Hello,

We build powder coating booths for job shops. We need a six-axis spray arm with its own corona powder gun, to stand in front of the booth opening and take over from the hand sprayer. We expect to buy 300 a year. Without our control cabinet, each should cost you no more than €12,000, with tooling written off over the first year.

Parts hang between 300 and 1,200 mm above the floor. The nozzle must reach both heights with the gun level and 900 mm ahead of the arm's base axis. It sprays at up to 1 m/s and should return to the same line within 0.5 mm. Reach from base axis to wrist centre is 936 mm, and payload at the tool face is 5 kg, gun included. The arm also turns at least 150° either way from the booth, to a cleaning station. It works two shifts a day and must hold its pose if the power fails.

Floor space is 800 × 550 mm, on concrete that can be 10 mm out of level. The whole arm, with whatever it stands on, may weigh 110 kg. Fine powder settles everywhere. It is combustible, creeps into gaps and is blown off at every colour change.

It has to fit these:
- Our cabinet drives six 200 V three-phase servo motors, 2.2 kW in all, with 24 V brakes, through one 16B heavy-duty connector with 72 contacts.
- Our gun controller gives 12 V through an M12 plug, for a gun of up to 100 kV and 110 µA.
- The powder hose has an 11 mm bore. Rinsing air comes in a 4 mm tube.
- The tool face is ISO 9409-1-31.5-4-M5, so that our other tools fit.

Please tell us what you would propose.

The designer's answer:

**What the work asks of each joint**

I size the joints with the arm stretched out level, carrying the gun (1.3 kg) and the full 5 kg on top of it. That is more than the brief asks. I estimate the links with their drives at 13 kg for the upper arm, 7 for the elbow, 4 for the forearm and 2 for the wrist.

- J5: (1.3 × 0.25 + 5 × 0.14) × 9.81 = 10 N m. J4 sees the same when the wrist is bent square.
- J3: (7 × 0.05 + 4 × 0.33 + 2 × 0.46 + 1.3 × 0.70 + 5 × 0.58) × 9.81 = 63 N m.
- J2: 63 + 19.3 × 0.46 × 9.81 + 13 × 0.10 × 9.81 = 163 N m.
- J6: the gun lies 100 mm aside, so 1.3 × 9.81 × 0.1 = 1.3 N m.
- J1 lifts nothing, but swings about 15 kg m².

Two shifts a day mean that these loads must stay within continuous ratings.

**Shoulder height and reach**

The links are 30 mm of shoulder offset, 460 mm of upper arm, and a forearm of 445 mm with a 35 mm offset. The nozzle is 464 mm ahead of the wrist, so the wrist works 436 mm ahead of the base axis. Standing on the floor, the shoulder would be 390 mm up. A nozzle at 1,200 mm would then need 810 mm of rise, which is all that the stretched arm has. A 180 mm stand brings the shoulder to 570 mm, and the arm uses 750 of its 906 mm there. A taller cast base would do the same, but needs a larger pattern and more metal. Welded laser-cut plate is cheaper.

With the arm upright, the whole weight resists tipping sideways with 93.3 × 9.81 × 0.176 = 161 N m. J2 can jerk with 400, so the levelling feet are anchored to the floor.

**Thirteen lines inside the arm**

Cables strapped outside are easy to replace, but they collect powder and must be cleaned at every colour change. I run the robot's harness inside. That decides the joints.

A J1 motor on the axis would block the way up. It hangs 66 mm behind instead, and drives a hollow 27:1 reducer through 33 and 99 teeth. A tube of 37 mm bore passes the harness. Below it the cables lie in a coil of nearly three turns, which puts over 700 mm of each between its ties. At ±170° that is at most 170 / 0.7 = 243° a metre, against the cable's 360.

Shoulder and elbow are forks. On the right is the reducer. On the left is a hollow trunnion, 92 mm in bore at J2 and 74 at J3, through which the lines enter. A one-sided joint would be lighter, but offers no such way past a solid drive. The trunnions slide in their bearings, so that only the reducers locate the links sideways.

J4 twists a straight run of about 255 mm. If that took everything, it would see 180 / 0.255 = 706° a metre, so the four motor cables there are of a 720° grade.

**Drives within the skin**

J2's reducer, adapter and motor make 62 + 8 + 124 = 194 mm in line, inside a turret 216 mm wide. A motor outside the cheek would stand in the dust. The 750 W motor gives 2.39 × 81 × 0.85 = 164.6 N m, taken as 164. A larger one would exceed the cabinet's 2.2 kW.

J3 has 400 W and 80:1, for 71 N m. The three wrist axes have 100 W each. J4 gets 17 N m through a belt and a hollow strain wave unit. J5 gets 11 through 50:1. J6's reducer limits it to 7. A 100 W motor is 95 mm long and the wrist fork only 81 mm wide, so J5's motor lies 135 mm behind its axis and drives by belt.

J1 is limited to 98 N m by its reducer. That gives 98 / 15 = 6.5 rad/s², and 1 m/s at 1.4 m radius is reached in 0.11 s. Its spur gears sit on the fast side, where their play is divided: 0.12 / 49.5 / 27 × 1,400 = 0.13 mm at the nozzle.

Steel dogs between polyamide buffers stop J2 and J3. A lug and a steel block stop J1.

**Castings the first year can pay for**

The links are closed, curved shells. Pressure die casting would give thinner walls, but takes no sand cores, and at an assumed €50,000 a die, eleven castings add 11 × 50,000 / 300 = €1,800 to each arm. Sand-cast A356 with milled seats needs only patterns and core boxes. It asks for draft, walls of 4 to 7 mm, and ribs that feed the thick bosses while they freeze. Separate side plates open the forks, so that bores are cut from one side.

Trunnions, adapters and the tool flange are turned. Brackets, flat covers and motor plates are laser-cut. Motors, reducers, bearings, belts and seals are bought.

**A gun without a high-voltage cable**

The controller's 12 V goes to a potted multiplier inside the gun, so 100 kV exists only there. Body and barrel are one piece of acetal. The nearest way out along a surface from the contact is about 140 mm. Nozzle and powder tube are PTFE. Hose, cord and rinse tube hang free, because they belong to the gun and come off with it.

**Closing it up and getting back in**

The stand is welded, faced on top and anchored. The base is built on the bench with its coil tied in, then bolted down. Turret and links follow upward, and the harness is drawn through each before its motor goes home. Shoulder and elbow drives enter from the right. The gun comes last.

Every motor has latched plugs behind a cover: the connector plate for J1, a window in the upper arm for J2, the elbow cover for J3 and J4, and the left forearm cover for J5 and J6.

**Check against the brief**

- Reach: met, 30 + 460 + 446 = 936 mm.
- Payload: not shown, as the masses are estimates. With the gun counted in the 5 kg, J2 needs 163 − 1.3 × 1.04 × 9.81 = 150 of 164 N m. With 5 kg besides the gun, centred 50 mm ahead of the tool face, J2 needs 163 and J5 10 of 11. J2 has no continuous margin beyond that, so the first arm must be weighed; if it is too heavy, the links must lose mass or J2 needs a higher ratio.
- Heights: met. At 300 mm J2 stands at 68°, J3 at 29° and J5 at −97°, all within range.
- Turning: ±170° for the arm as drawn, but not yet settled; the buffers that J1's stop still needs must leave 150° of it. The hanging hose and cord need slack for it, to be tested.
- Speed: met. J1's 237°/s is 3.7 m/s at 900 mm. For 1 m/s up or down there, J3 needs at most about 190 of its 370°/s.
- Return within 0.5 mm: to be tested.
- Two shifts a day: open. The lives of reducers, bearings, belts and moving cables must be worked out for the spraying cycle, and J2's motor heat measured in its closed housing.
- Holding without power: met. Brakes hold 259 N m at J2, 120 at J3, 26 at J4 and 16 at J5 and J6.
- Floor space: met, 700 mm over the feet by 464 mm over the sole. Level: met, the feet adjust by 20 mm either way.
- Mass: met, 93.3 of 110 kg, estimated.
- Motor power: met, 2 × 750 + 400 + 3 × 100 = 2,200 W. Connector: met, 68 of 72 contacts. Hose, air, M12 plug and tool face: met, with a barb for 11 mm bore, a 4 mm push-in fitting, a 12 V multiplier for 100 kV and 110 µA, and four M5 on a 31.5 mm circle.
- Powder: missed as long as the arm is not fit for combustible dust. Seals, gaskets and sealant close the housings, but narrow gaps remain between the turning links, and tightness is to be tested. Nothing here is yet assessed for combustible dust, and that could change motors or vent. Before release, the dust zone round the booth opening must be set, and every electrical part inside it, from the gun to the backup cells, must be rated for that zone, by itself or within a housing kept under clean-air pressure, which may cost money and room.
- 100 kV insulation: to be tested.
- Cost: not costed, so the €12,000 is unproven until parts, assembly and tooling over 300 arms are priced. Sand castings, laser-cut plate and the welded stand serve it.

Also missed is a safe end to J1's turn. Its stop does not absorb an overrun at full speed, so the controller must prevent one; should it fail, the arm could swing on into someone. No arm should ship until the stop's thin rubber pads have become buffers that absorb ½ × 15 × 4.14² = 129 J besides the motor's push, for which the turn may shrink from 170° toward the 150° asked. The turret's lug bears at most 12 kN at 130 mm from the axis, or 1,560 N m, while J1 can push with 245. At an even force a buffer must then give way by 129 / (1,560 − 245) × 130 = 13 mm. Plain rubber, whose force grows from nothing, needs 129 / (780 − 245) × 130 = 31 mm, so about 60 mm of length if it is squeezed by half, and 20° of turn free only 45 mm. A buffer that yields at an even force has yet to be worked out, with the lug and block that must hold against it. The model still has the thin pads, and has neither parts rated for the dust zone nor a housing kept under clean-air pressure.

Weak spots to mend before release: J4 to J6 have no mechanical stops, so an overrun could tear the harness or the gun's hose; each needs a stop or a proven safe limit in the controller. J4's cables are close to their twist rating, and need a longer free run or a smaller J4 range. The loops at J2 and J3 have about 10 mm to spare, an estimate for the first harness to prove. With the gun on, its hose limits how far J6 may roll; that angle must be found and set in the controller.

design.py (build123d, millimetres) builds the pieces and their assembly, and ends with product, the parts list, where each made piece names the folder of its shop programs. Its other words: bodies: what moves as one, the first standing still; joins: how the copies of a body hold; joints: a tree, each at 0 in the pose drawn; couples: gears, screws, belts and cables; cables: drawn only; order: each copy with the way it comes from, and how far; show: about six seconds of the product at work; stands: false if it is held, hung or bolted down; mounted: what a wall, door or bench holds; yearly: how many are made in a year; spec: the ratings, loads, sizes and flows of such a product; drives: what moves each axis; tools: tool points with their payload. Part 1 of 5:

FILE: design.py
"""Six-axis arm, 936 mm reach and 5 kg payload, with a corona powder gun, on a low stand.

Each link has its own frame: x forward, y to the robot's left, z up, origin on the axis that carries it.
"""
from collections import namedtuple
from functools import cache
from math import acos, asin, atan2, ceil, copysign, cos, degrees, hypot, pi, radians, sin, tan

from build123d import *


# ---------------------------------------------------------------- faces, seats and screw patterns

Seat = namedtuple("Seat", "plane d depth lead", defaults=[0.5])  # a round recess below its plane, with a lead-in
Screws = namedtuple("Screws", "name body plane points size length grip head", defaults=["ISO4762"])  # heads bear on the plane
Notch = namedtuple("Notch", "plane r angle width length run", defaults=[10])  # open outward from its root at r, and so long below its plane
Dowels = namedtuple("Dowels", "plane points d length out")  # pressed in below the plane, and standing so far out of it
PITCH = {3: 0.5, 4: 0.7, 5: 0.8, 6: 1, 8: 1.25, 10: 1.5, 12: 1.75}
CLEARANCE = {3: 3.4, 4: 4.5, 5: 5.5, 6: 6.6, 8: 9, 12: 13}
HEAD = {3: 5.5, 4: 7, 5: 8.5, 6: 10, 8: 13, 12: 18}
COUNTERBORE = {3: 6.2, 4: 8, 5: 9.5, 6: 11, 8: 14}
HEX_KEY = {3: 2.5, 4: 3, 5: 4, 6: 5, 8: 6, 12: 10}
SLIP, PRESS, PIN_FIT, PILOT_PLAY, TRUNNION_FIT = 0.04, 0.03, 0.02, 0.02, 0.09  # on diameter


def up(z, x=0, y=0):
    return Plane((x, y, z), (1, 0, 0), (0, 0, 1))


def down(z, x=0, y=0):
    return Plane((x, y, z), (1, 0, 0), (0, 0, -1))


def left(out, x=0, z=0):
    return Plane((x, out, z), (1, 0, 0), (0, 1, 0))


def right(out, x=0, z=0):
    return Plane((x, -out, z), (1, 0, 0), (0, -1, 0))


def front(x, y=0, z=0):
    return Plane((x, y, z), (0, 1, 0), (1, 0, 0))


def rear(x, y=0, z=0):
    return Plane((x, y, z), (0, -1, 0), (-1, 0, 0))


def polar(r, angle):
    return r * cos(radians(angle)), r * sin(radians(angle))


def circle_of(count, d, first=0):
    return tuple(polar(d / 2, first + 360 * k / count) for k in range(count))


def corners_of(wide, high):
    return tuple((i * wide / 2, j * high / 2) for i, j in ((1, 1), (-1, 1), (-1, -1), (1, -1)))


def both_sides(*points):
    return (*points, *((u, -v) for u, v in points[::-1]))


def scallops(screws, width, angles, height=25):
    """Seats for the heads, each open toward its angle."""
    return [Notch(Plane(screws.plane.location * Pos(*p, height)), -width / 2, angle, width, height, 2.5 * width) for p, angle in zip(screws.points, angles)]


# ---------------------------------------------------------------- skeleton

STAND_H = 180
SHOULDER_X, SHOULDER_Z, UPPER_L, ELBOW_OFFSET, FORE_L, FLANGE_X = 30, 390, 460, 35, 445, 89
POSE = {"J1": 1.5, "J2": 21, "J3": -34.5, "J4": 0, "J5": 6.5, "J6": 2}  # from: upper arm upright, forearm level
RANGE = {"J1": (-170, 170), "J2": (-80, 98), "J3": (-105, 70), "J4": (-180, 180), "J5": (-120, 120), "J6": (-360, 360)}

BASE = Pos(0, 0, STAND_H) * Rot(0, 0, 180)
TURRET = BASE * Rot(0, 0, POSE["J1"])
UPPER = TURRET * Pos(SHOULDER_X, 0, SHOULDER_Z) * Rot(0, POSE["J2"], 0)
ELBOW = UPPER * Pos(0, 0, UPPER_L) * Rot(0, POSE["J3"], 0)
FORE = ELBOW * Pos(FORE_L, 0, ELBOW_OFFSET) * Rot(POSE["J4"], 0, 0)
WRIST = FORE * Rot(0, POSE["J5"], 0)
TOOL = WRIST * Rot(POSE["J6"], 0, 0)

# ---------------------------------------------------------------- skins
# A row: station, low edge, high edge, half width, corner radius left and right, ovality (0 to 1) at the low and the high edge.

DRAFT = 1.5
TURRET_ROWS = (
    (214, -111, 111, 111, 24, 24, 1, 1), (244, -110, 109, 110, 24, 24, 1, 1), (254, -106, 101, 109, 24, 24, 0.9, 0.9),
    (262, -93, 90, 108, 24, 26, 0.7, 0.7), (271, -80, 80, 107, 24, 28, 0.45, 0.45), (284, -73, 75, 106, 24, 30, 0.2, 0.2),
    (300, -70, 77, 106, 24, 30, 0.1, 0.1), (324, -68, 91, 107, 25, 30, 0.08, 0.08), (350, -64, 109, 108, 26, 30, 0.08, 0.08),
    (372, -61, 118, 108, 27, 30, 0.08, 0.08), (390, -60, 120, 108, 27, 30, 0.08, 0.08))
UPPER_ROWS = (
    (0, -86, 70, 54, 12, 12, 0.06, 0.06), (40, -82, 61, 54, 12, 12, 0.06, 0.06), (75, -76, 49, 54, 12, 12, 0.06, 0.06),
    (110, -72, 36, 54, 12, 12, 0.06, 0.06), (150, -70, 27, 55, 12, 12, 0.06, 0.06), (200, -69, 22, 59, 12, 12, 0.06, 0.06),
    (255, -69, 23, 71, 12, 12, 0.06, 0.06), (313, -69, 31, 89, 12, 13, 0.05, 0.05), (371, -69, 48, 102, 12, 20, 0.04, 0.04),
    (420, -68, 63, 107, 12, 26, 0.04, 0.04), (460, -67, 67, 108, 12, 28, 0.04, 0.04))
ELBOW_ROWS = (
    (-57, -12, 24, 50, 12, 12, 0.1, 0.5), (-49, -30, 48, 53, 16, 16, 0.1, 0.6), (-38, -45, 67, 54, 20, 20, 0.1, 0.7),
    (-20, -55, 83, 55, 24, 24, 0.2, 0.7), (0, -60, 91, 55, 26, 26, 0.3, 0.7), (50, -52, 97, 55, 28, 28, 0.6, 0.7),
    (110, -33, 96, 55, 28, 28, 0.8, 0.55), (152, -22, 90, 54, 28, 28, 1, 0.9), (174, -18, 88, 53, 28, 28, 1, 1))
FORE_ROWS = (
    (-254, -53, 53, 53, 24, 24, 1, 1), (-225, -54, 54, 58, 24, 24, 0.75, 0.75), (-180, -56, 56, 64, 24, 24, 0.5, 0.5),
    (-130, -57, 57, 66, 21, 21, 0.35, 0.35), (-70, -55, 55, 66, 18, 18, 0.22, 0.22), (0, -47, 47, 66, 14, 14, 0.1, 0.1))
TURRET_WALL, UPPER_WALL, ELBOW_WALL, FORE_WALL, BASE_WALL = 6, 6, 4.5, 4, 7
TURRET_RIB, UPPER_RIB, ARM_PLATE_RIB, ELBOW_RIB = 16, 20, 12, 13  # they feed bosses and rings from the risers while a casting freezes
CAST_EDGE_BREAK = 0.3  # on the cut edges of a casting that is too long to be tumbled
SEAM, GASKET_T = 0.5, 0.6  # between a cover and its link; the gasket before it is squeezed

# ---------------------------------------------------------------- bought drives

# Motors have their frame's flange, pilot and shaft diameter; the 100 W shafts are ordered short, 20 long, and on J6 14 with a tapped end
# The J3 reducer has its catalogue mounting; the others have their class's diameter and rating, with lengths and holes to order
Servo = namedtuple("Servo", "side corner pilot circle screw flange body brake_d brake encoder_d encoder shaft_d shaft rotor_d lead end_tap")
SERVO_750 = Servo(80, 106, 70, 90, 6, 9, 52, 66, 48, 56, 24, 19, 35, 44, 8, (6, 16))
SERVO_400 = Servo(60, 80, 50, 70, 5, 9, 62, 54, 38, 46, 22, 14, 30, 32, 7, (5, 12))
SERVO_100 = Servo(40, 54, 30, 46, 4, 5, 52, 38, 27, 36, 16, 8, 20, 20, 5, None)
J6_SERVO = SERVO_100._replace(shaft=14, end_tap=(3, 8))
SHAFT_SHOULDER, HUB_PROUD = 4, 0.5  # a hub is clamped against the shoulder, and stands proud of the shaft's end
# A recess on the input side centres the motor's adapter; a rear cover carries the bearing of an input shaft
Reducer = namedtuple("Reducer", "length flange_d flange circle body_d output_d nose race_d hub gear_d recess cover", defaults=[0, 0])
J1_REDUCER = Reducer(38, 147, 14, 134, 116, 86, 5, 92, 16, 104)
J2_REDUCER = Reducer(62, 133, 24, 123, 112, 90, 4, 94, 18, 102, recess=100)
J3_REDUCER = Reducer(46, 107, 10, 96, 86, 63, 3, 68, 16, 62, recess=78)
J4_REDUCER = Reducer(34, 90, 9, 84, 70, 75, 24.5, 62, 8, 52)
J5_REDUCER = Reducer(20, 76, 4, 69, 60, 42, 3, 46, 10, 43, cover=2)
J6_REDUCER = Reducer(23, 70, 7, 64, 58, 54, 7, 44, 13, 36, recess=54)
J1_INPUT_D, J2_INPUT_D = 52, 32  # input shafts
J1_TUBE_D, J1_TUBE_BORE, J4_TUBE_D, J4_TUBE_BORE = 40, 37, 24, 22  # the cable tubes, in which the harness lies loose
J1_WAY, J4_WAY = J1_TUBE_D + 1, J4_TUBE_D + 1  # the hollow input shafts are bored to order
J1_ANVIL_WAY = J1_INPUT_D + 2  # through the carrier
J2_BEARING, J3_BEARING, J5_BEARING = (100, 125, 13), (80, 100, 10), (35, 47, 7)  # 6820, 6816, 6807
KEY = {14: (5, 2), 19: (6, 2.5), 48: (5, 1.1)}  # shaft: width and height above it, DIN 6885; the hollow shaft takes a low 5 x 3 key, DIN 6885-3
SHAFT_FLAT, KEY_PLAY = 0.5, 0.3

# ---------------------------------------------------------------- end stops of J2 and J3

# A steel dog reaches through the right cheek into a groove in the hub, which has a polyamide buffer at each end.
# The buffers bear the drive's peak torque at under 40 MPa. An overrun at full speed upsets one by about 7 mm into the room beside it; it is then renewed.
Stop = namedtuple("Stop", "axis hub angle r width blade_half foot_r foot_w buffer_w buffer_l")  # angle: the dog's place on the cheek
GROOVE_DEPTH, DOG_PLAY, WINDOW_PLAY, DOG_FOOT_T = 20, 1, 0.1, 8
DOG_FOOT_HALF, OVERRUN = 20, 0.5  # degrees: from the dog's middle to its screws, and from the end of the range to the buffer


def dog_points(stop):
    return tuple(polar(stop.foot_r, stop.angle + a) for a in (-DOG_FOOT_HALF, DOG_FOOT_HALF))


# ---------------------------------------------------------------- stand

STAND_L, STAND_W, STAND_TOP, STAND_WALL, STAND_WALL_H = 492, 456, 13, 4, 101  # the top is faced after welding
SOLE_L, SOLE_T, SOLE_WINDOW = 690, 8, (420, 384)
SOLE_Z = -STAND_TOP - STAND_WALL_H - SOLE_T
WALL_INSET, EDGE_BREAK = 4, 0.5
FEET, FOOT_STUD, NUT_H = corners_of(620, 352), 124, 10.8
ANCHOR_HOLES, ANCHOR_WAY = circle_of(2, 60, 90), 22  # in each foot; drill, anchor and socket pass through the sole
ANCHOR_POINTS = tuple((x + u, y + v) for x, y in FEET for u, v in ANCHOR_HOLES)

# ---------------------------------------------------------------- base and J1

BASE_H, BASE_R, FOOT, FOOT_T, FOOT_R = 200, 109, 208, 20, 16
BOX_END, BOX_HALF, BOX_EAVES, BOX_SHOULDER, BOX_TOP = -178, 77, (74, 148), (57, 183), 193
BOX_FRAME, BOX_WINDOW = 14, (116, 158)
BOX_MID = 95
FOOT_SEAT, FOOT_SPOT, FOOT_BLEND = 18, 22, 4
FOOT_WASHER = (13, 20, 2)  # ISO 7092, the small series, so that the cutter of its seat clears the rear box
FOOT_BOLTS = Screws("Foot bolt", "base", up(FOOT_SEAT + FOOT_WASHER[2]), corners_of(176, 176), 12, 35, FOOT_SEAT + FOOT_WASHER[2])
FOOT_DOWELS = Dowels(up(0), both_sides((0, 100)), 8, 20, 8)
GEAR_MODULE, PINION_TEETH, GEAR_TEETH, BACKLASH = 1, 33, 99, 0.06
J1_MOTOR_X, J1_MOTOR_Z = -GEAR_MODULE * (PINION_TEETH + GEAR_TEETH) / 2, 150
GEAR_Z, GEAR_W, GEAR_BORE = 172, 12, 48
PINION_Z, PINION_HUB, PINION_W, PINION_HUB_D = 154, 17, 14.5, 30
J1_PILOT = Seat(up(BASE_H), 110, 13)
GEAR_ROOM = Seat(up(BASE_H), 106, 31, 0)
TUBE_SEAL = Seat(up(BASE_H - GEAR_ROOM.depth), 52, 7)
TUBE_WAY = Seat(up(BASE_H - GEAR_ROOM.depth), J1_TUBE_D + 4, 14, 0)
J1_MOTOR_PILOT = Seat(down(J1_MOTOR_Z, J1_MOTOR_X), SERVO_750.pilot, 4)
PINION_ROOM = Seat(down(J1_MOTOR_Z, J1_MOTOR_X), 39, 44.5, 0)
O_CORD, O_GROOVE_W, O_GROOVE_DEPTH = 1.5, 2, 1.2
J1_O_RING, J2_O_RING, J3_O_RING = 117, 105, 80  # bores
MOTOR_O_RING = {SERVO_750: 74, SERVO_400: 54}  # under the flanges that close a grease room
J1_OUT_Z = BASE_H + J1_REDUCER.length
J1_CASE = Screws("J1 case screw", "base", up(BASE_H + J1_REDUCER.flange), circle_of(8, J1_REDUCER.circle, 22.5), 6, 25, J1_REDUCER.flange)
J1_MOTOR = Screws("J1 motor screw", "base", down(J1_MOTOR_Z - SERVO_750.flange, J1_MOTOR_X), circle_of(4, SERVO_750.circle, 45), 6, 20, SERVO_750.flange)
PINION_SCREW = Screws("Pinion screw", "J1 rotor", up(PINION_Z + PINION_HUB + PINION_W + 2, J1_MOTOR_X), ((0, 0),), 6, 16, 2.5)
J1_GREASE = Screws("J1 grease plug", "base", right(104, 0, 180), ((0, 0),), 6, 8, 0)
J1_OUTLET = J1_GREASE._replace(name="J1 outlet plug", plane=front(104, 0, 180))  # open while grease is pumped in
EARTH = Screws("Earth stud", "base", down(J1_MOTOR_Z - 1, 22, 60), ((0, 0),), 5, 8, 1)
LUG_TAIL = (-5.5, 9)  # where the wire leaves the terminal
POST_L, POST_HEX, TIE_T, TIE_W = 50, 7, 1, 3.6
BASE_POST = Screws("Harness post", "base", down(J1_MOTOR_Z, 22, -62), ((0, 0),), 4, 6, 0)
# The turret's lug bears 12 kN at this block, six times what the drive's peak torque asks; from full speed it is the controller's limits that stop J1.
STOP_X, STOP_Z, STOP_SIZE, STOP_R, STOP_PAD = -135, 207, (26, 22, 22), 1.5, (22, 18, 2)
STOP_TENON, STOP_SLOT = (7.8, 3), (8, 3.5)  # width and depth; they take the blow off the screws
STOP_SCREWS = Screws("Stop block screw", "base", up(STOP_Z + 16, STOP_X), ((-6, 0), (6, 0)), 5, 30, 16 + STOP_TENON[1])

PLATE_T, PLATE_SKIN, PLATE_BEVEL, PLATE_LIFT, PLATE_SPOT = 10, 5, 1.5, 2, (11, 4)
PLATE_FACE = BOX_END - SEAM - PLATE_T
PLATE_SCREWS = Screws("Connector plate screw", "base", rear(PLATE_FACE + PLATE_SPOT[1]), ((67, 14), (66, 110), (50, 177), (-50, 177), (-66, 110), (-67, 14)),
                      4, 16, PLATE_T - PLATE_SPOT[1] + SEAM)
SOCKET_AT, SOCKET_CUT = rear(PLATE_FACE, -30, 82), (35, 86)  # heavy-duty connector, size 16B
INSERT_X = PLATE_FACE + 24  # where the harness leaves the socket's insert
SOCKET_SCREWS = Screws("Connector screw", "base", SOCKET_AT.offset(4), corners_of(32, 103), 4, 10, 4)
FITTING_PITCH = 1  # M10 x 1 and M8 x 1
AIR_INLETS = Screws("Air inlet", "base", rear(PLATE_FACE, 32, 96), ((-14, 0), (14, 0)), 10, 16, 0)
VENT = Screws("Vent", "base", rear(PLATE_FACE, 46, 130), ((0, 0),), 10, 8, 0)
HOLDER_AT, HOLDER_FLANGE, HOLDER_BODY = rear(PLATE_FACE, 22, 157), (54, 24, 3), (36, 19, 44)
CELLS, CELL_BORE, CELL_DEPTH, CELL_WAY = ((-8.25, 0), (8.25, 0)), 15, 43, 8
LID_T, LID_ROOM = 9.5, 8  # the cells stand out of the holder into the lid, so that fingers can take them
HOLDER_CUT = (HOLDER_BODY[0] + 0.6, HOLDER_BODY[1] + 0.6)
WINDOW_R, SOCKET_R, HOLDER_R, LID_R = 16, 3.5, 6, 4  # corners
HOLDER_SCREWS = Screws("Battery lid screw", "base", HOLDER_AT.offset(HOLDER_FLANGE[2] + LID_T), ((-23, 0), (23, 0)), 3, 16, HOLDER_FLANGE[2] + LID_T)
HOLDER_FIXING = Screws("Battery holder screw", "base", HOLDER_AT.offset(HOLDER_FLANGE[2]), ((-22, -7), (22, 7)), 3, 8, HOLDER_FLANGE[2], "ISO7380")
BOARD_SIZE, BOARD_T, BOARD_HOLES, SPACER_H = (54, 54), 1.6, corners_of(44, 44), 8
BOARD_PLUGS = ((8, 16), (-8, 16), (-8, -14))  # the two cells and the outlet
BOARD_AT = front(PLATE_FACE + PLATE_SKIN + SPACER_H, 25, 52)
SPACERS = Screws("Board spacer", "base", BOARD_AT.offset(-SPACER_H), BOARD_HOLES, 3, 4.5, 0)
BOARD_SCREWS = Screws("Board screw", "base", BOARD_AT.offset(BOARD_T), BOARD_HOLES, 3, 6, BOARD_T)

# ---------------------------------------------------------------- turret and J2

RIM_R, RIM_Z, RIM_H = 119, 202, 15
TURRET_GAP, FLOOR_Z, FLOOR_T, DECK_Z, DECK_T, DECK_BOSS_Z = 62, 283, 7, 235, 7, 250
DECK_BOSS_R, DECK_EDGE_R, DECK_BLEND = 58, 96, 20  # the deck tapers from its boss to its edge
DECK_RIB_L, DECK_RIB_FILLET = 90, 5
SIDE_Y, SIDE_FROM = 76, 292  # where the side plates of turret and upper arm begin
LUG_X, LUG_Z, LUG_SIZE = 121, 219, (34, 14, 20)
J2_AT = (SHOULDER_X, SHOULDER_Z)
J1_CARRIER_SEAT = Seat(down(DECK_Z), J1_REDUCER.output_d, J1_OUT_Z - DECK_Z)
TUBE_BORE = Seat(down(J1_OUT_Z), J1_TUBE_D, 15)
FLOOR_WINDOW = Seat(up(FLOOR_Z), 84, FLOOR_T + 1, 0)
TUBE_SEAT = Seat(up(DECK_BOSS_Z + 2), 56, 2, 0)
FLOOR_COVER, FLOOR_COVER_T, FLOOR_RECESS, FLOOR_RECESS_R = (116, 90), 4, (120, 92), 11
J1_OUT = Screws("J1 carrier screw", "turret", up(DECK_BOSS_Z), circle_of(6, 68), 8, 25, DECK_BOSS_Z - J1_OUT_Z)
TUBE_SCREWS = Screws("J1 tube screw", "turret", up(DECK_BOSS_Z + 2.5), circle_of(2, 47, 30), 3, 8, 2.5)
TURRET_EARTH = EARTH._replace(name="Turret earth stud", body="turret", plane=up(DECK_BOSS_Z + EARTH.grip, 0, -34))
FLOOR_SCREWS = Screws("Floor cover screw", "turret", up(FLOOR_Z + FLOOR_COVER_T), corners_of(98, 72), 4, 10, FLOOR_COVER_T, "ISO7380")
J1_ZERO = Screws("J1 zero plate screw", "turret", left(117, -2, 239), ((-17, 0), (9, 0)), 4, 8, 2, "ISO7380")
J2_SEAL_BORE = Seat(right(SIDE_Y, *J2_AT), 135, 15)
J2_BEARING_SEAT = Seat(right(-TURRET_GAP, *J2_AT), J2_BEARING[1] + SLIP, J2_BEARING[2])  # H8, with retaining compound
J2_OUT_Y, ADAPTER_T, ADAPTER_PLAY, SPIGOT_H = 95, 8, 0.12, 2
J2_MOTOR_Y = J2_OUT_Y - J2_REDUCER.length - ADAPTER_T
J2_DOWELS = Dowels(right(SIDE_Y, *J2_AT), both_sides((0, -77)), 8, 20, 8)
CROWN_ANGLES = (-28, 15, 62, 118, 172)
TURRET_SIDE = Screws("Turret plate screw", "turret", right(SIDE_Y + 8, *J2_AT), (*(polar(79, a) for a in CROWN_ANGLES), (22, -86), (-87, -84)), 6, 20, 8)
SIDE_SPOT, CHEEK_BOSS = 14, (16, 3)  # the screws sit in scallops in the plates' edges; a boss backs the turret's last one
TURRET_SCALLOPS = scallops(TURRET_SIDE, SIDE_SPOT, (*CROWN_ANGLES, -90, 180))
J2_OUT = Screws("J2 carrier screw", "turret", right(J2_OUT_Y + 8, *J2_AT), circle_of(9, 70, 10), 8, 20, 8)
J2_CAP_Y, J2_CAP_D, CAP_T = 112, 108, 2
J2_CAP = Screws("J2 cap screw", "turret", right(J2_CAP_Y + CAP_T, *J2_AT), circle_of(4, 97, 45), 3, 8, CAP_T, "ISO7380")
J2_GREASE = Screws("J2 grease plug", "turret", right(J2_OUT_Y, *J2_AT), ((0, 0), (0, -20)), 6, 8, 0)  # outlet and inlet
J2_PLATE_SEATS = (Seat(left(-J2_OUT_Y + 3, *J2_AT), J2_REDUCER.output_d, 3), Seat(right(J2_CAP_Y, *J2_AT), 86, J2_CAP_Y - J2_OUT_Y - 8))
GREASE_WAY = 12

# ---------------------------------------------------------------- upper arm and J3

HUB_R, HUB_HALF = 88, 60.5
UPPER_GAP, CROTCH_Z = 58, 380  # half the gap; centre of its round bottom
SADDLE = ((-85, 372, 70, 98), (-22, 385, 50, 58), (75, 330, 56, 128))  # bevels of the crotch: x, centre z, half width, half height
J3_AT = (0, UPPER_L)
J2_RECESS = Seat(right(HUB_HALF), J2_REDUCER.flange_d, HUB_HALF - J2_MOTOR_Y)
J2_TRUNNION_BORE = Seat(right(-51), 102, HUB_HALF - 51)
J2_COLLAR_SEAT = Seat(J2_TRUNNION_BORE.plane.offset(4), 108, 4, 0)
J2_MOTOR_WAY, RING_WALL = 110, 16
J2_CASE = Screws("J2 case screw", "upper arm", right(J2_MOTOR_Y + ADAPTER_T + J2_REDUCER.flange), circle_of(12, J2_REDUCER.circle), 5, 40, ADAPTER_T + J2_REDUCER.flange)
J2_MOTOR = Screws("J2 motor screw", "upper arm", left(SERVO_750.flange - J2_MOTOR_Y), circle_of(4, SERVO_750.circle, 45), 6, 16, SERVO_750.flange)
J2_DRAW_BOLT = Screws("J2 input screw", "J2 rotor", right(J2_MOTOR_Y + SERVO_750.shaft + 6), ((0, 0),), 6, 20, 6)
J2_STOP = Stop("J2", HUB_HALF, -128, 77, 13, 7, 79, 22, 10, 36)
J2_DOG_SCREWS = Screws("J2 stop screw", "turret", right(SIDE_Y + DOG_FOOT_T, *J2_AT), dog_points(J2_STOP), 8, 20, DOG_FOOT_T)
J3_SEAL_BORE = Seat(right(SIDE_Y, *J3_AT), 108, 19)
J3_BEARING_SEAT = Seat(right(-UPPER_GAP, *J3_AT), J3_BEARING[1] - PRESS, J3_BEARING[2])  # N7
HAND_HOLE_AT, HAND_HOLE_D = (-18, 320), 40
J3_OUT_Y = 92
J3_MOTOR_Y = J3_OUT_Y - J3_REDUCER.length - ADAPTER_T
J3_DOWELS = Dowels(right(SIDE_Y, *J3_AT), ((0, -80), (0, 59)), 5, 16, 5)
ARM_SIDE = Screws("Arm plate screw", "upper arm", right(SIDE_Y + 6), ((-56, 305), (15, 305), (26, 352), (40, 398), (-48, 398), (-54, 352)), 6, 16, 6)
ARM_SCALLOPS = scallops(ARM_SIDE, SIDE_SPOT, (180, -15, -15, -15, 180, 180))
J3_OUT = Screws("J3 output screw", "upper arm", right(J3_OUT_Y + 5.5, *J3_AT), circle_of(8, 42), 8, 16, 5.5)
J3_CAP_Y, J3_CAP_D = 106, 72
J3_CAP = Screws("J3 cap screw", "upper arm", right(J3_CAP_Y + CAP_T, *J3_AT), circle_of(4, 64, 45), 3, 8, CAP_T, "ISO7380")
J3_GREASE = Screws("J3 grease plug", "upper arm", right(J3_OUT_Y, *J3_AT), both_sides((0, 7.5)), 6, 8, 0)  # outlet and inlet
J3_PLATE_SEATS = (Seat(left(-J3_OUT_Y + 2, *J3_AT), J3_REDUCER.output_d, 2), Seat(right(J3_CAP_Y, *J3_AT), 56, J3_CAP_Y - J3_OUT_Y - J3_OUT.grip))
J3_CAP_SEAT = Seat(right(J3_CAP_Y + 3, *J3_AT), J3_CAP_D + 1, 3, 0)
J3_ZERO = Screws("J3 zero plate screw", "upper arm", left(120, *J3_AT).rotated((0, 180, 0)), ((-10, 0), (6, 0)), 4, 8, 2, "ISO7380")
J1_PLATE_L, J3_PLATE_L, ZERO_PLATE_W, ZERO_PLATE_R = 52, 36, 16, 6
ZERO_EAR, ZERO_EYE = 18, (6, 11)  # the J3 plate has an ear bent outward, with an eye: its size and height
J1_TAB_W, J1_TAB_OUT, J1_TAB_R = 12, 15, 2  # the J1 plate's eye is in a tab, bent out and down; its bend begins clear of the plate's upper edge

# ---------------------------------------------------------------- elbow housing and J4

BARREL_R, BARREL_HALF, ELBOW_NOSE, ELBOW_SEAM, ELBOW_COVER_END, ELBOW_COVER_SPOT = 66, 56.5, 174, 67, 140, 7
BARREL_WALL, TRUNNION_BOSS_Y = 6, 46
J4_AT = (0, ELBOW_OFFSET)
J3_RECESS = Seat(right(BARREL_HALF), J3_REDUCER.flange_d, BARREL_HALF - J3_MOTOR_Y)
J3_TRUNNION_BORE = Seat(right(-47), 81, BARREL_HALF - 47, 0.3)
J3_COLLAR_SEAT = Seat(J3_TRUNNION_BORE.plane.offset(4), 85, 4, 0)
J3_MOTOR_WAY = Seat(right(J3_MOTOR_Y), J3_COLLAR_SEAT.d, RING_WALL + 1, 0)
J3_STOP = Stop("J3", BARREL_HALF, -90, 59, 7, 9, 62.5, 14, 5, 24)
J3_DOG_SCREWS = Screws("J3 stop screw", "upper arm", right(SIDE_Y + DOG_FOOT_T, *J3_AT), dog_points(J3_STOP), 6, 20, DOG_FOOT_T)
J3_WASHER, J6_WASHER = (5.5, 18, 2), (3.2, 12, 1)  # they clamp the wave generators on their shafts
J3_END_SCREW = Screws("J3 input screw", "J3 rotor", right(J3_MOTOR_Y + SERVO_400.shaft + HUB_PROUD + J3_WASHER[2]), ((0, 0),), 5, 12, HUB_PROUD + J3_WASHER[2])
J3_CASE = Screws("J3 case screw", "elbow", right(J3_MOTOR_Y + ADAPTER_T + J3_REDUCER.flange), circle_of(10, J3_REDUCER.circle), 5, 25, ADAPTER_T + J3_REDUCER.flange)
J3_MOTOR = Screws("J3 motor screw", "elbow", left(SERVO_400.flange - J3_MOTOR_Y), circle_of(4, SERVO_400.circle, 45), 5, 16, SERVO_400.flange)
J4_BORE = Seat(front(ELBOW_NOSE, *J4_AT), J4_REDUCER.body_d, 14)
J4_MOTOR_X, J4_CENTRES, MOTOR_PLATE_T = 111, 33, 4  # belt 165-3M
J4_RELIEF, J4_RELIEF_R = (64, 39), 5  # milled in the cover, over the corners of motor and plate
J4_RELIEF_AT = down(ELBOW_OFFSET + J4_CENTRES + SERVO_100.side / 2 + 2, J4_MOTOR_X - 24)
J4_PLATE_D, J4_PLATE_WAY = 57, J4_TUBE_D + 3  # the plate, and the pad under it
J4_PULLEY_X = J4_MOTOR_X + 12
BRIDGE_T = 6  # under the cover's end wall, so that the gasket is a closed ring
J4_PLATE = Screws("J4 plate screw", "elbow", front(J4_MOTOR_X + MOTOR_PLATE_T, *J4_AT), ((-23, -4), (23, -4)), 4, 12, MOTOR_PLATE_T, "ISO4017")
BULKHEAD_T = 10
ELBOW_POST = BASE_POST._replace(body="elbow", plane=left(RING_WALL - J3_MOTOR_Y, *polar(49, 18)))  # between two screws of the J3 reducer
J4_MOTOR = Screws("J4 motor screw", "elbow", rear(J4_MOTOR_X - SERVO_100.flange, 0, ELBOW_OFFSET + J4_CENTRES), circle_of(4, SERVO_100.circle, 45), 4, 10, SERVO_100.flange)
RING_D, RING_L, RING_LIP = 106, 16.5, 12.5
RING_GAP = 0.4  # the skirt stays clear of the nose, so that the lip clamps the reducer's flange
J4_CASE = Screws("J4 case screw", "elbow", front(ELBOW_NOSE + RING_LIP, *J4_AT), circle_of(12, J4_REDUCER.circle, 15), 3, 20, RING_LIP)
ELBOW_COVER = Screws("Elbow cover screw", "elbow", up(ELBOW_SEAM + 4), both_sides((-25, 31), (53, 42), (130, 41)), 3, 10, 4)
BRACKET_T, BRACKET_W, BRACKET_L, BRACKET_H, BRACKET_TAB = 1.5, 14, 38, 16, 13
BRACKET_PADS = (up(100, 75), up(98, 12))
FRONT_BRACKET = Screws("Front bracket screw", "elbow", BRACKET_PADS[0].offset(BRACKET_T), ((-12, 0), (-1, 0)), 3, 8, BRACKET_T, "ISO7380")
REAR_BRACKET = FRONT_BRACKET._replace(name="Rear bracket screw", plane=BRACKET_PADS[1].offset(BRACKET_T))

# ---------------------------------------------------------------- forearm and J5

FORE_START, FORE_GAP, FORE_CROTCH, FORE_SIDE, FORE_COVER_FROM = -254, 40.5, -82, 47, -225
J4_OUT_X = ELBOW_NOSE + J4_REDUCER.length - FORE_L
J4_OUT_SEAT = Seat(rear(FORE_START), J4_REDUCER.output_d, J4_OUT_X - FORE_START)
J4_OUT = Screws("J4 output screw", "forearm", front(J4_OUT_X + 6), circle_of(8, 40, 22.5), 4, 12, 6)
J4_TUBE_SEAT, DRIVER_WAY = J4_TUBE_D + 2, 49.5
CAP_SEAT = Seat(front(FORE_CROTCH + 1), 50, 9, 0)
CAP_START = CAP_SEAT._replace(d=CAP_SEAT.d + 0.5, depth=2.5)  # squares the cap before it is pressed
FORE_COVER_POINTS = both_sides((-217, 32), (-154, 43), (-89, 46))
COVER_LUG_W = 11
BELT_COVER = Screws("Right cover screw", "forearm", right(FORE_SIDE + 4), FORE_COVER_POINTS, 3, 10, 4)
CABLE_COVER = BELT_COVER._replace(name="Left cover screw", plane=left(FORE_SIDE + 4))
NOSE_SCREWS = Screws("Right cover nose screw", "forearm", right(FORE_SIDE + 7), both_sides((-28, 41), polar(42, 30)), 3, 12, 7)
FORE_POST = BASE_POST._replace(body="forearm", plane=left(-33, -150, 27))
CHEEK_SCREWS = Screws("Cheek screw", "forearm", left(FORE_SIDE + 6), both_sides((-55, 11)), 5, 16, 6)
CHEEK_COUNTERBORE, FORE_COVER_SPOT, AIR_SPOT = 17, 12, 16
J5_BORE = Seat(right(FORE_SIDE), J5_REDUCER.body_d, 8)
J5_TRUNNION_BORE = Seat(left(FORE_SIDE), 38, 8)
J5_OUT_Y = FORE_SIDE + J5_REDUCER.flange - J5_REDUCER.length
J5_MOTOR_X, J5_MOTOR_Y, J5_PULLEY_Y = -135, 40, 52  # belt 360-3M
J5_PLATE_SIZE, J5_POCKET, J5_POCKET_R = (44, 68), (52, 72), 7
# One head stands between the belt's spans and its neighbours outside them
J5_CASE = Screws("J5 case screw", "forearm", right(FORE_SIDE + J5_REDUCER.flange), circle_of(8, J5_REDUCER.circle), 3, 10, J5_REDUCER.flange)
J5_PLATE = Screws("J5 plate screw", "forearm", right(J5_MOTOR_Y + MOTOR_PLATE_T, J5_MOTOR_X), both_sides((0, 28)), 4, 10, MOTOR_PLATE_T)
J5_MOTOR = Screws("J5 motor screw", "forearm", left(SERVO_100.flange - J5_MOTOR_Y, J5_MOTOR_X), circle_of(4, SERVO_100.circle, 45), 4, 10, SERVO_100.flange)
J5_TRUNNION = Screws("J5 trunnion screw", "forearm", left(FORE_SIDE + 2), circle_of(3, 48), 3, 8, 2)
J5_CAP_SEAT, J5_CAP_WAY = Seat(left(67), 67, 7, 0), 40
J5_CAP_HOLES = circle_of(12, 53, 45)
J5_CAP = Screws("J5 cap screw", "forearm", left(62), J5_CAP_HOLES[1:9] + J5_CAP_HOLES[10:], 3, 6, 2)
J5_CAP_LONG = Screws("Long J5 cap screw", "forearm", J5_CAP.plane, J5_CAP_HOLES[::9], 3, 20, 15)  # through cover and trunnion into the cheek
REDUCER_RELIEF = Seat(left(-FORE_SIDE), J5_REDUCER.flange_d + 1, J5_REDUCER.flange + 1, 0)  # in the right cover
TRUNNION_RELIEF = Seat(right(-FORE_SIDE), 64, J5_TRUNNION.grip, 0)  # in the left cover
J5_TAG = Screws("J5 tag screw", "forearm", left(69.5, 9).rotated((0, 90, 0)), ((-6, 0), (6, 0)), 3, 5, 1.5, "ISO7380")
J4_TAG = J5_TAG._replace(name="J4 tag screw", plane=up(54.5, -240))
TAG_SIZE, TAG_FLAT, TAG_FLAT_R, CAP_TAG_POINTS = (21, 8), (23, 10), 4.5, both_sides((9, 6))
AIR_OUTLETS = Screws("Air outlet", "forearm", up(55, -160), both_sides((0, 11)), 8, 10, 0)
BELT_PITCH, BELT_W, BELT_BACK, PULLEY_W, PULLEY_FLANGE, PULLEY_GROOVE = 3, 6, 1.2, 7, 1, 2  # HTD 3M
J4_SMALL_TEETH, J4_LARGE_TEETH, J5_TEETH, J4_SHAFT_D, J4_HUB_L = 25, 40, 30, 30, 7

# ---------------------------------------------------------------- wrist and J6

NOSE_R, NOSE_END, TAIL_R, TAIL_END, WRIST_HUB_R, WRIST_HALF, WRIST_ROOM_D = 38.5, 68, 33, -55, 36, 39, 57
J6_MOTOR_X = 48
J6_OUT_X = J6_MOTOR_X + ADAPTER_T + J6_REDUCER.length
J6_RECESS = Seat(front(NOSE_END), J6_REDUCER.flange_d, NOSE_END - J6_MOTOR_X)
J5_RELIEF = Seat(right(WRIST_HALF), J5_REDUCER.body_d + 2, WRIST_HALF - J5_OUT_Y - 2)
J5_OUT_SEAT = Seat(right(J5_OUT_Y + 2), J5_REDUCER.output_d, 2)
J5_BEARING_SEAT = Seat(left(WRIST_HALF), J5_BEARING[1] - PRESS / 2, J5_BEARING[2])  # M7
J5_OUT = Screws("J5 output screw", "wrist", left(4.5 - J5_OUT_Y), circle_of(6, 28), 4, 10, 4.5)
J6_CASE = Screws("J6 case screw", "wrist", front(J6_MOTOR_X + ADAPTER_T + J6_REDUCER.flange), circle_of(8, J6_REDUCER.circle, 22.5), 3, 20, ADAPTER_T + J6_REDUCER.flange)
J6_MOTOR = Screws("J6 motor screw", "wrist", rear(J6_MOTOR_X - SERVO_100.flange), circle_of(4, SERVO_100.circle, 45), 4, 12, SERVO_100.flange)
J6_END_SCREW = Screws("J6 input screw", "J6 rotor", front(J6_MOTOR_X + J6_SERVO.shaft + HUB_PROUD + J6_WASHER[2]), ((0, 0),), 3, 8, HUB_PROUD + J6_WASHER[2])
J6_OUT = Screws("J6 output screw", "flange", front(J6_OUT_X + 3), circle_of(6, 48, 30), 3, 8, 3)
FLANGE_CIRCLE, FLANGE_SPIGOT, FLANGE_RECESS, FLANGE_PIN = 31.5, 40, 20, 5  # ISO 9409-1-31.5-4-M5

# ---------------------------------------------------------------- ways and fixings of the harness

SIGNAL_D, AIR_D, EARTH_D = 5, 4, 2.6
# A line keeps its column and its layer in the bundle, and has a slot of its own, at these angles, in the guides of J2 and J3.
Lane = namedtuple("Lane", "d column layer j2 j3", defaults=[None, None])
LANES = {"J2 power": Lane(SERVO_750.lead, 1.4, -5.8, 38), "J2 encoder": Lane(SIGNAL_D, -7.8, 0.8, 54),
         "J3 power": Lane(SERVO_400.lead, -6.2, -5.3, 10, 90), "J3 encoder": Lane(SIGNAL_D, -2.6, 0.8, 66, 135),
         "J4 power": Lane(SERVO_100.lead, 7.8, 0.8, 90, 53), "J4 encoder": Lane(SIGNAL_D, 2.6, 0.8, 78, 68),
         "J5 power": Lane(SERVO_100.lead, 7.8, 6, 138, -7), "J5 encoder": Lane(SIGNAL_D, -7.8, 6, 102, 38),
         "J6 power": Lane(SERVO_100.lead, 2.6, 6, 126, 8), "J6 encoder": Lane(SIGNAL_D, -2.6, 6, 114, 23),
         "air 1": Lane(AIR_D, 7.4, -6.6, 149, -21), "air 2": Lane(AIR_D, 10, -3.3, 159, -34), "earth": Lane(EARTH_D, -2.4, -10.6)}
# A polyamide guide lines each trunnion. Its web holds the lines in their slots, clear of the motor as that goes in; the brake then closes the slots.
Guide = namedtuple("Guide", "servo r slots")  # the radius on which the lines lie; each slot's width and angle
J2_GUIDE = Guide(SERVO_750, 39, [(lane.d, lane.j2) for lane in LANES.values() if lane.j2 is not None])
J3_GUIDE = Guide(SERVO_400, 31, [(lane.d, lane.j3) for lane in LANES.values() if lane.j3 is not None])
GUIDE_WALL, GUIDE_COLLAR, GUIDE_WEB, GLUE_LINE, BRAKE_PLAY = 1.5, (4, 2), (3, 9), 0.1, 0.5  # the collar's height and thickness; where the web begins and ends
OUTLET_WAY = (12, 8)  # width and height of the slot that passes the encoder's outlet
# The J2 plugs and the upper arm's ties are reached through a window in its front wall.
ARM_WINDOW_AT, ARM_WINDOW, ARM_WINDOW_R, ARM_FRAME_T = front(18, 0, 198), (60, 100), 10, 8
ARM_COVER, ARM_COVER_T, ARM_RECESS = (84, 124), 3, (86, 126)
ARM_COVER_SCREWS = Screws("Arm cover screw", "upper arm", ARM_WINDOW_AT.offset(ARM_COVER_T), (*corners_of(70, 108), *circle_of(2, 72)), 4, 10, ARM_COVER_T, "ISO7380")
TIE_MOUNT, MOUNT_FLOOR, MOUNT_BRIDGE = (16, 11, 7), 1.6, 1.6  # a tie passes over the screw's head and under the mount's bridge
MOUNT_BOSS_D, MOUNT_SPOT, ARM_BOSSES = 16, 20, front(-55, 0, ARM_WINDOW_AT.origin.Z)
ARM_MOUNTS = Screws("Arm mount screw", "upper arm", ARM_BOSSES.offset(MOUNT_FLOOR), both_sides((8, 30)), 4, 8, MOUNT_FLOOR, "ISO7380")
ARM_POST = BASE_POST._replace(body="upper arm", plane=ARM_BOSSES, points=((-14, 0),))
PLUG_MOUNT = ARM_MOUNTS._replace(name="Post mount screw", plane=ARM_BOSSES.offset(POST_L + MOUNT_FLOOR), points=ARM_POST.points, length=6)
FORE_LUG_AT, FORE_LUG = left(30, -128, -32).rotated((0, 90, 0)), (12, 8)  # width and thickness
FORE_MOUNT = ARM_MOUNTS._replace(name="Forearm mount screw", body="forearm", plane=FORE_LUG_AT.offset(MOUNT_FLOOR), points=((0, 0),))

# ---------------------------------------------------------------- zero marks

# Each axis has a notch on either side of its joint; at zero a gauge drops into both.
MARK_W, WIDE_MARK_W, MARK_DEPTH, MARK_L = 3, 5, 1.5, 8
J1_MARKS = (Notch(up(STOP_SIZE[2]), STOP_SIZE[0] / 2 - MARK_DEPTH, 0, WIDE_MARK_W, 18), Notch(down(RIM_Z), RIM_R - 2, 180, WIDE_MARK_W, 17))  # stop block, turret
J2_MARKS = tuple(Notch(face, 85, 75, WIDE_MARK_W, length) for face, length in ((J2_DOWELS.plane, 15), (J2_RECESS.plane, 5)))  # turret, upper arm
J3_MARKS = tuple(Notch(face, 63, 60, WIDE_MARK_W, length) for face, length in ((J3_DOWELS.plane, 19), (J3_RECESS.plane, 4)))  # upper arm, elbow
J4_MARKS = tuple(Notch(face, RING_D / 2 - MARK_DEPTH, angle, MARK_W, MARK_L) for face, angle in ((up(RING_L), 0), (rear(FORE_START), 180)))  # ring, forearm: both on the left
J5_MARKS = (Notch(left(FORE_SIDE), 44, 0, MARK_W, MARK_L), Notch(left(NOSE_R), 42, 0, MARK_W, MARK_DEPTH, 32))  # left cheek, and along the wrist to its nose
J6_MARK = Notch(down(-10), 35 - MARK_DEPTH, 0, MARK_W, MARK_L)  # tool flange, against the wrist's mark
# Dots show J1 and J3 near zero from afar.
DOT_D, DOT_DEPTH, J3_DOT_ANGLE = 3, 2.5, 126
J1_DOT = rear(-112, 0, 225)
J3_DOTS = tuple(Plane(Pos(0, y, z) * Rot(0, 90 - J3_DOT_ANGLE, 0)).offset(BARREL_R + 0.5) for y, z in ((UPPER_GAP + 3, UPPER_L), (BARREL_HALF - 3, 0)))

# ---------------------------------------------------------------- gun

# Body and barrel are one unbroken piece, and there is no high-voltage lead. The multiplier ends in its potted series resistor and a contact ring,
# on which the electrode's sprung pin bears: 6 of acetal or more lie round that place, and the nearest way out along a surface is 140 long
GUN_Y, GUN_T, GUN_SIDE, GUN_REAR, GUN_FRONT, GUN_EDGE, GUN_SEAT_EDGE = 100, 34, 57, 101, 332, 14, 6
GUN_W, SOCKET_WAY = GUN_Y + GUN_T / 2 - GUN_SIDE, 12.5
GUN_CONE_FROM, GUN_CONE_R, GUN_NECK, GUN_NECK_D = 256, 48, 318, 33.5
GUN_CAP_L, GUN_CAP_TAPER, NUT_L, NOZZLE_TIP = 22, (14, 8), 114, 464  # the taper's length and angle
GUN_PLUG_X = GUN_REAR - GUN_CAP_L - 0.5
CASCADE_Y, CASCADE_D, CASCADE_L, CASCADE_NOSE = 82.5, 18, 178, (10, 2)
CONTACT_R, CONTACT_OUT, RINSE_DUCT = 9.7, 1, 1.2  # the pin's place off the powder way, its height, and its bore

ELECTRODE_X, ELECTRODE_D, ELECTRODE_L = GUN_REAR + CASCADE_L + CONTACT_OUT, 22, 144
NOZZLE_X = ELECTRODE_X + ELECTRODE_L
BARREL_D, BARREL_END, NUT_THREAD, GUN_PITCH, BARREL_THREAD_L = 26, NOZZLE_X - 1, 28, 1.5, 15
CASCADE_SEAT = Seat(rear(GUN_REAR, CASCADE_Y), CASCADE_D, CASCADE_L + CASCADE_NOSE[1])
ELECTRODE_SEAT = Seat(front(BARREL_END, GUN_Y), ELECTRODE_D, BARREL_END - ELECTRODE_X)
POWDER_TUBE_D, POWDER_BORE, POWDER_WAY, TUBE_SOCKET, TUBE_FLOAT = 12, 10, 13, 7, 0.5  # each end slides in an O-ring
POWDER_TUBE_L = ELECTRODE_X - GUN_REAR + 2 * (TUBE_SOCKET - TUBE_FLOAT)
NOZZLE_SPIGOT, NOZZLE_COLLAR, GUN_PLAY = (15, 8), (25, 4), 0.1
GUN_O_RING, ELECTRODE_O_RING = NOZZLE_SPIGOT[0], ELECTRODE_D - 3  # bores
GLAND_IN, ELECTRODE_GLAND = 2.5, 120  # from a mouth to its O-ring, and from the electrode's rear end to its outer one
BARREL_KEYWAY = Notch(front(BARREL_END, GUN_Y), 9.3, 180, 3, 7)  # the electrode's key lies in barrel and nozzle
NOZZLE_KEYWAY = BARREL_KEYWAY._replace(plane=down(0), length=NOZZLE_COLLAR[1] + 0.3)
RINSE_INLET = Screws("Rinse air inlet", "flange", down(-GUN_T / 2, 116, CASCADE_Y), ((0, 0),), 5, 5, 0)  # the air runs along the multiplier to the pin
RINSE_TAIL = (-16, 0, 9)  # where its tube leaves
GUN_BRACKET_T, GUN_BRACKET_W, GUN_BRACKET_END, GUN_BRACKET_R, GUN_BRACKET_CORNER = 6, 62, 204, 10, 8
FLANGE_SCREWS = Screws("Gun bracket screw", "flange", front(FLANGE_X + GUN_BRACKET_T), circle_of(4, FLANGE_CIRCLE, 45), 5, 12, GUN_BRACKET_T)
GUN_SCREWS = Screws("Gun screw", "flange", right(GUN_BRACKET_T - GUN_SIDE), ((135, 0), (158, 0), (181, 0)), 5, 14, GUN_BRACKET_T)
GUN_SEAT, GUN_INSERT = right(-GUN_SIDE), (6, 9.5)  # brass inserts take the screws
GUN_DOWELS = Dowels(left(GUN_SIDE), ((121, 0), (195, 0)), 5, 14, 8)
GUN_CAP = Screws("Gun cap screw", "flange", rear(GUN_REAR - 12), (*both_sides((-92, 10)), (-65, 0)), 3, 20, 12)

# ---------------------------------------------------------------- turned outlines: (radius, z) or (radius, z, chamfer), from the bore at the low end outward

COLLAR_T, FLOAT = 3, 0.5  # the reducers locate the links; the journals slide in their bearings, with shoulders that stay clear


def trunnion_outline(way_d, collar_seat, seat, gap, bearing):
    """Pressed into its hub up to the collar, while the hub lies on the cheek; an inside puller takes it by the far end."""
    collar, hub, journal = collar_seat.d / 2 - 0.5, (seat.d + TRUNNION_FIT) / 2, (bearing[0] - PILOT_PLAY) / 2
    shoulder, end = seat.depth - FLOAT, seat.depth + gap + bearing[2]
    return ((way_d / 2, -COLLAR_T, 1), (collar, -COLLAR_T, 0.5), (collar, 0), (hub, 0), (hub, shoulder - 2), (journal, shoulder), (journal, end, 1), (way_d / 2, end, 1))


def guide_outline(guide, trunnion):
    """Bonded into its trunnion up to the collar; it stands past the steel at both ends."""
    way, end = trunnion[0][0], trunnion[-1][1] + 1
    outer, collar, face = way - GLUE_LINE, way + GUIDE_COLLAR[0], -COLLAR_T - GUIDE_COLLAR[1]
    liner, web = outer - GUIDE_WALL, guide.servo.brake_d / 2 + BRAKE_PLAY
    return ((liner, face, 2), (collar, face, 0.5), (collar, -COLLAR_T), (outer, -COLLAR_T), (outer, end, 0.4), (liner, end, 0.7),
            (liner, GUIDE_WEB[1]), (web, GUIDE_WEB[1]), (web, GUIDE_WEB[0], 1), (liner, GUIDE_WEB[0]))


J1_TONGUE, TONGUE_L, TONGUE_W = (J1_TUBE_D / 2, 2.5), 6, 12  # a strip of the neck, to which the harness is tied: radius and foot
J1_TUBE = ((J1_TUBE_BORE / 2, -96, 0.5), ((J1_TUBE_D - SLIP) / 2, -96, 0.6), ((J1_TUBE_D - SLIP) / 2, 0), (27, 0), (27, J1_TONGUE[1], 0.5), J1_TONGUE,
           (J1_TONGUE[0], J1_TONGUE[1] + TONGUE_L, 0.3), (J1_TUBE_BORE / 2, J1_TONGUE[1] + TONGUE_L, 0.8))
J4_TUBE = ((J4_TUBE_BORE / 2, -102, 0.5), (J4_TUBE_D / 2, -102, 0.3), (J4_TUBE_D / 2, -5.5), (J4_TUBE_SEAT / 2 + 0.02, -5.5, 0.5), (J4_TUBE_SEAT / 2 + 0.02, 0), (15.5, 0),
           (15.5, 3, 0.5), (J4_TUBE_BORE / 2, 3, 2))
J2_TRUNNION = trunnion_outline(92, J2_COLLAR_SEAT, J2_TRUNNION_BORE, TURRET_GAP - HUB_HALF, J2_BEARING)
J3_TRUNNION = trunnion_outline(74, J3_COLLAR_SEAT, J3_TRUNNION_BORE, UPPER_GAP - BARREL_HALF, J3_BEARING)
J5_JOURNAL_R, J5_WAY_R = (J5_BEARING[0] - PILOT_PLAY) / 2, 14.5
J5_TRUNNION_OUTLINE = ((J5_WAY_R, -15, 1), (J5_JOURNAL_R, -15, 0.5), (J5_JOURNAL_R, FLOAT - 8), (19 - SLIP / 2, FLOAT - 8, 0.5),
                       (19 - SLIP / 2, 0), (31, 0), (31, 2, 0.5), (J5_WAY_R, 2, 2))
J2_GUIDE_OUTLINE, J3_GUIDE_OUTLINE = guide_outline(J2_GUIDE, J2_TRUNNION), guide_outline(J3_GUIDE, J3_TRUNNION)
J5_GUIDE_OUTLINE = ((12.5, -17, 1.5), (16.5, -17, 0.5), (16.5, -15), (J5_WAY_R - GLUE_LINE, -15), (J5_WAY_R - GLUE_LINE, 2.4, 0.3), (12.5, 2.4, 1.2))
RING_ROOM_R, RING_LIP_R = J4_REDUCER.circle / 2 + 4, J4_REDUCER.output_d / 2 + 0.5  # round the screws' heads, and round the reducer's output
J4_RING = ((J4_REDUCER.flange_d / 2, RING_GAP, 0.5), (RING_D / 2, RING_GAP, 0.6), (RING_D / 2, RING_L, 0.6), (RING_ROOM_R, RING_L), (RING_ROOM_R, RING_LIP),
           (RING_LIP_R, RING_LIP), (RING_LIP_R, J4_REDUCER.flange), (J4_REDUCER.flange_d / 2, J4_REDUCER.flange))
J5_CAP_R, J5_DOME_R, J5_DOME_H, J5_DOME_EDGE = 32, 20, 8, 5
TOOL_FLANGE = ((29.5, -10, 0.5), (35, -10, 0.5), (35, 6, 1), (FLANGE_SPIGOT / 2, 6), (FLANGE_SPIGOT / 2, 10, 0.5), (FLANGE_RECESS / 2, 10, 0.5), (FLANGE_RECESS / 2, 0),
               (J6_REDUCER.output_d / 2, 0), (J6_REDUCER.output_d / 2, -3, 0.5), (29.5, -3))
RELIEF_D, RELIEF_W = 25.7, 3  # DIN 76
GUN_NOSE = ((0, GUN_CONE_FROM), (GUN_CONE_R, GUN_CONE_FROM), (GUN_NECK_D / 2, GUN_NECK), (GUN_NECK_D / 2, GUN_FRONT, 0.5), (NUT_THREAD / 2, GUN_FRONT),
            (NUT_THREAD / 2, GUN_FRONT + BARREL_THREAD_L - 1), (BARREL_D / 2, GUN_FRONT + BARREL_THREAD_L), (BARREL_D / 2, BARREL_END, 0.5), (0, BARREL_END))
NOZZLE_L, NOZZLE_SLOT, NOZZLE_BORE, NOZZLE_CONE = NOZZLE_TIP - NOZZLE_X, (3, 10), 12, 60  # the bore closes in on the slot
NOZZLE_APEX, NOZZLE_THROAT, DRILL_POINT = NOZZLE_L - 2, 10, 118
THROAT_Z = NOZZLE_APEX - NOZZLE_THROAT / 2 / tan(radians(NOZZLE_CONE / 2))
NOZZLE = ((NOZZLE_BORE / 2, -NOZZLE_SPIGOT[1]), ((NOZZLE_SPIGOT[0] - GUN_PLAY) / 2, -NOZZLE_SPIGOT[1], 0.7), ((NOZZLE_SPIGOT[0] - GUN_PLAY) / 2, 0), (NOZZLE_COLLAR[0] / 2, 0, 0.5),
          (NOZZLE_COLLAR[0] / 2, NOZZLE_COLLAR[1]), (9, NOZZLE_COLLAR[1]), (9, NOZZLE_L, 4), (0, NOZZLE_L), (0, NOZZLE_APEX),
          (NOZZLE_THROAT / 2, THROAT_Z), (NOZZLE_BORE / 2, THROAT_Z - (NOZZLE_BORE - NOZZLE_THROAT) / 2 / tan(radians(DRILL_POINT / 2))))
NUT_SEAT, NUT_THREAD_L, NUT_BORE, NUT_MOUTH = NOZZLE_X + NOZZLE_COLLAR[1] - GUN_FRONT, 17, NUT_THREAD - GUN_PITCH, 18.5
GUN_NUT = ((NUT_THREAD / 2, 0.5), (GUN_T / 2, 0.5, 0.5), (GUN_T / 2, 82), (15.5, 96), (11, NUT_L), (NUT_MOUTH / 2, NUT_L), (NUT_MOUTH / 2, NUT_SEAT),
           (NUT_BORE / 2, NUT_SEAT), (NUT_BORE / 2, NUT_THREAD_L), (NUT_THREAD / 2, NUT_THREAD_L))
BARB_L, BARB_COLLAR, BARB_STEM, SOCKET_D = 34, (17, 8), 14, POWDER_TUBE_D + GUN_PLAY
BARB_SEAT = (BARB_COLLAR[0] + 0.5, BARB_COLLAR[1])
BARB_GROOVES, BARB_GROOVE_D, BARB_GROOVE_W = (34, 40, 46), 10.7, 3.15  # the hose settles into them
HOSE_BARB = ((SOCKET_D / 2, 0, 0.5), (BARB_COLLAR[0] / 2, 0), (BARB_COLLAR[0] / 2, BARB_COLLAR[1]), ((BARB_STEM - GUN_PLAY) / 2, BARB_COLLAR[1]),
             ((BARB_STEM - GUN_PLAY) / 2, GUN_CAP_L + 6), (5.75, GUN_CAP_L + 6), (5.75, GUN_CAP_L + BARB_L - 4), (5.25, GUN_CAP_L + BARB_L), (4.5, GUN_CAP_L + BARB_L),
             (4.5, TUBE_SOCKET), (SOCKET_D / 2, TUBE_SOCKET))  # for hose 11/16


def pulley_radius(teeth):
    return round(teeth * BELT_PITCH / 2 / pi - 0.38, 2)


def pulley_outline(teeth, bore_d, collar=PULLEY_FLANGE):
    tip = pulley_radius(teeth)
    return (bore_d / 2, -collar, 0.3), (round(tip + 1.8), -collar), (round(tip + 1.8), 0), (tip, 0), (tip, PULLEY_W), (bore_d / 2, PULLEY_W, 0.3)


def pulley_grooves(teeth):
    """Diameter and places of the round roots, and of the wider cuts that ease the tips."""
    return (PULLEY_GROOVE, circle_of(teeth, 2 * pulley_radius(teeth) - 0.4)), (PULLEY_GROOVE + 1, circle_of(teeth, 2 * pulley_radius(teeth) + 2))


# ---------------------------------------------------------------- features

ABOVE, BELOW = (Align.CENTER, Align.CENTER, Align.MIN), (Align.CENTER, Align.CENTER, Align.MAX)
CUT = Mode.SUBTRACT


def chamfered(outline):
    """The corners of a turned outline, with its chamfers worked out."""
    points = []
    for before, corner, after in zip(outline[-1:] + outline[:-1], outline, outline[1:] + outline[:1]):
        if len(corner) == 2:
            points.append(corner)
            continue
        for other in (before, after):
            share = corner[2] / hypot(other[0] - corner[0], other[1] - corner[1])
            points.append((corner[0] + share * (other[0] - corner[0]), corner[1] + share * (other[1] - corner[1])))
    return points


def turn(outline, plane=Plane.XY, mode=Mode.ADD):
    """Revolves an outline about the plane's normal."""
    section = Face(Wire.make_polygon([(r, 0, z) for r, z in chamfered(outline)]))
    revolve(plane * section, Axis(plane.origin, plane.z_dir), mode=mode)


def block(x, y, z, mode=Mode.ADD):
    """A box between two limits on each axis."""
    with Locations((sum(x) / 2, sum(y) / 2, sum(z) / 2)):
        Box(abs(x[1] - x[0]), abs(y[1] - y[0]), abs(z[1] - z[0]), mode=mode)


def places(plane, points):
    return [plane.location * Pos(*p) for p in points]


def rod(plane, d, depth, points=((0, 0),), mode=Mode.ADD):
    """Cylinders that reach from the plane down."""
    with Locations(*places(plane, points)):
        Cylinder(d / 2, depth, align=BELOW, mode=mode)
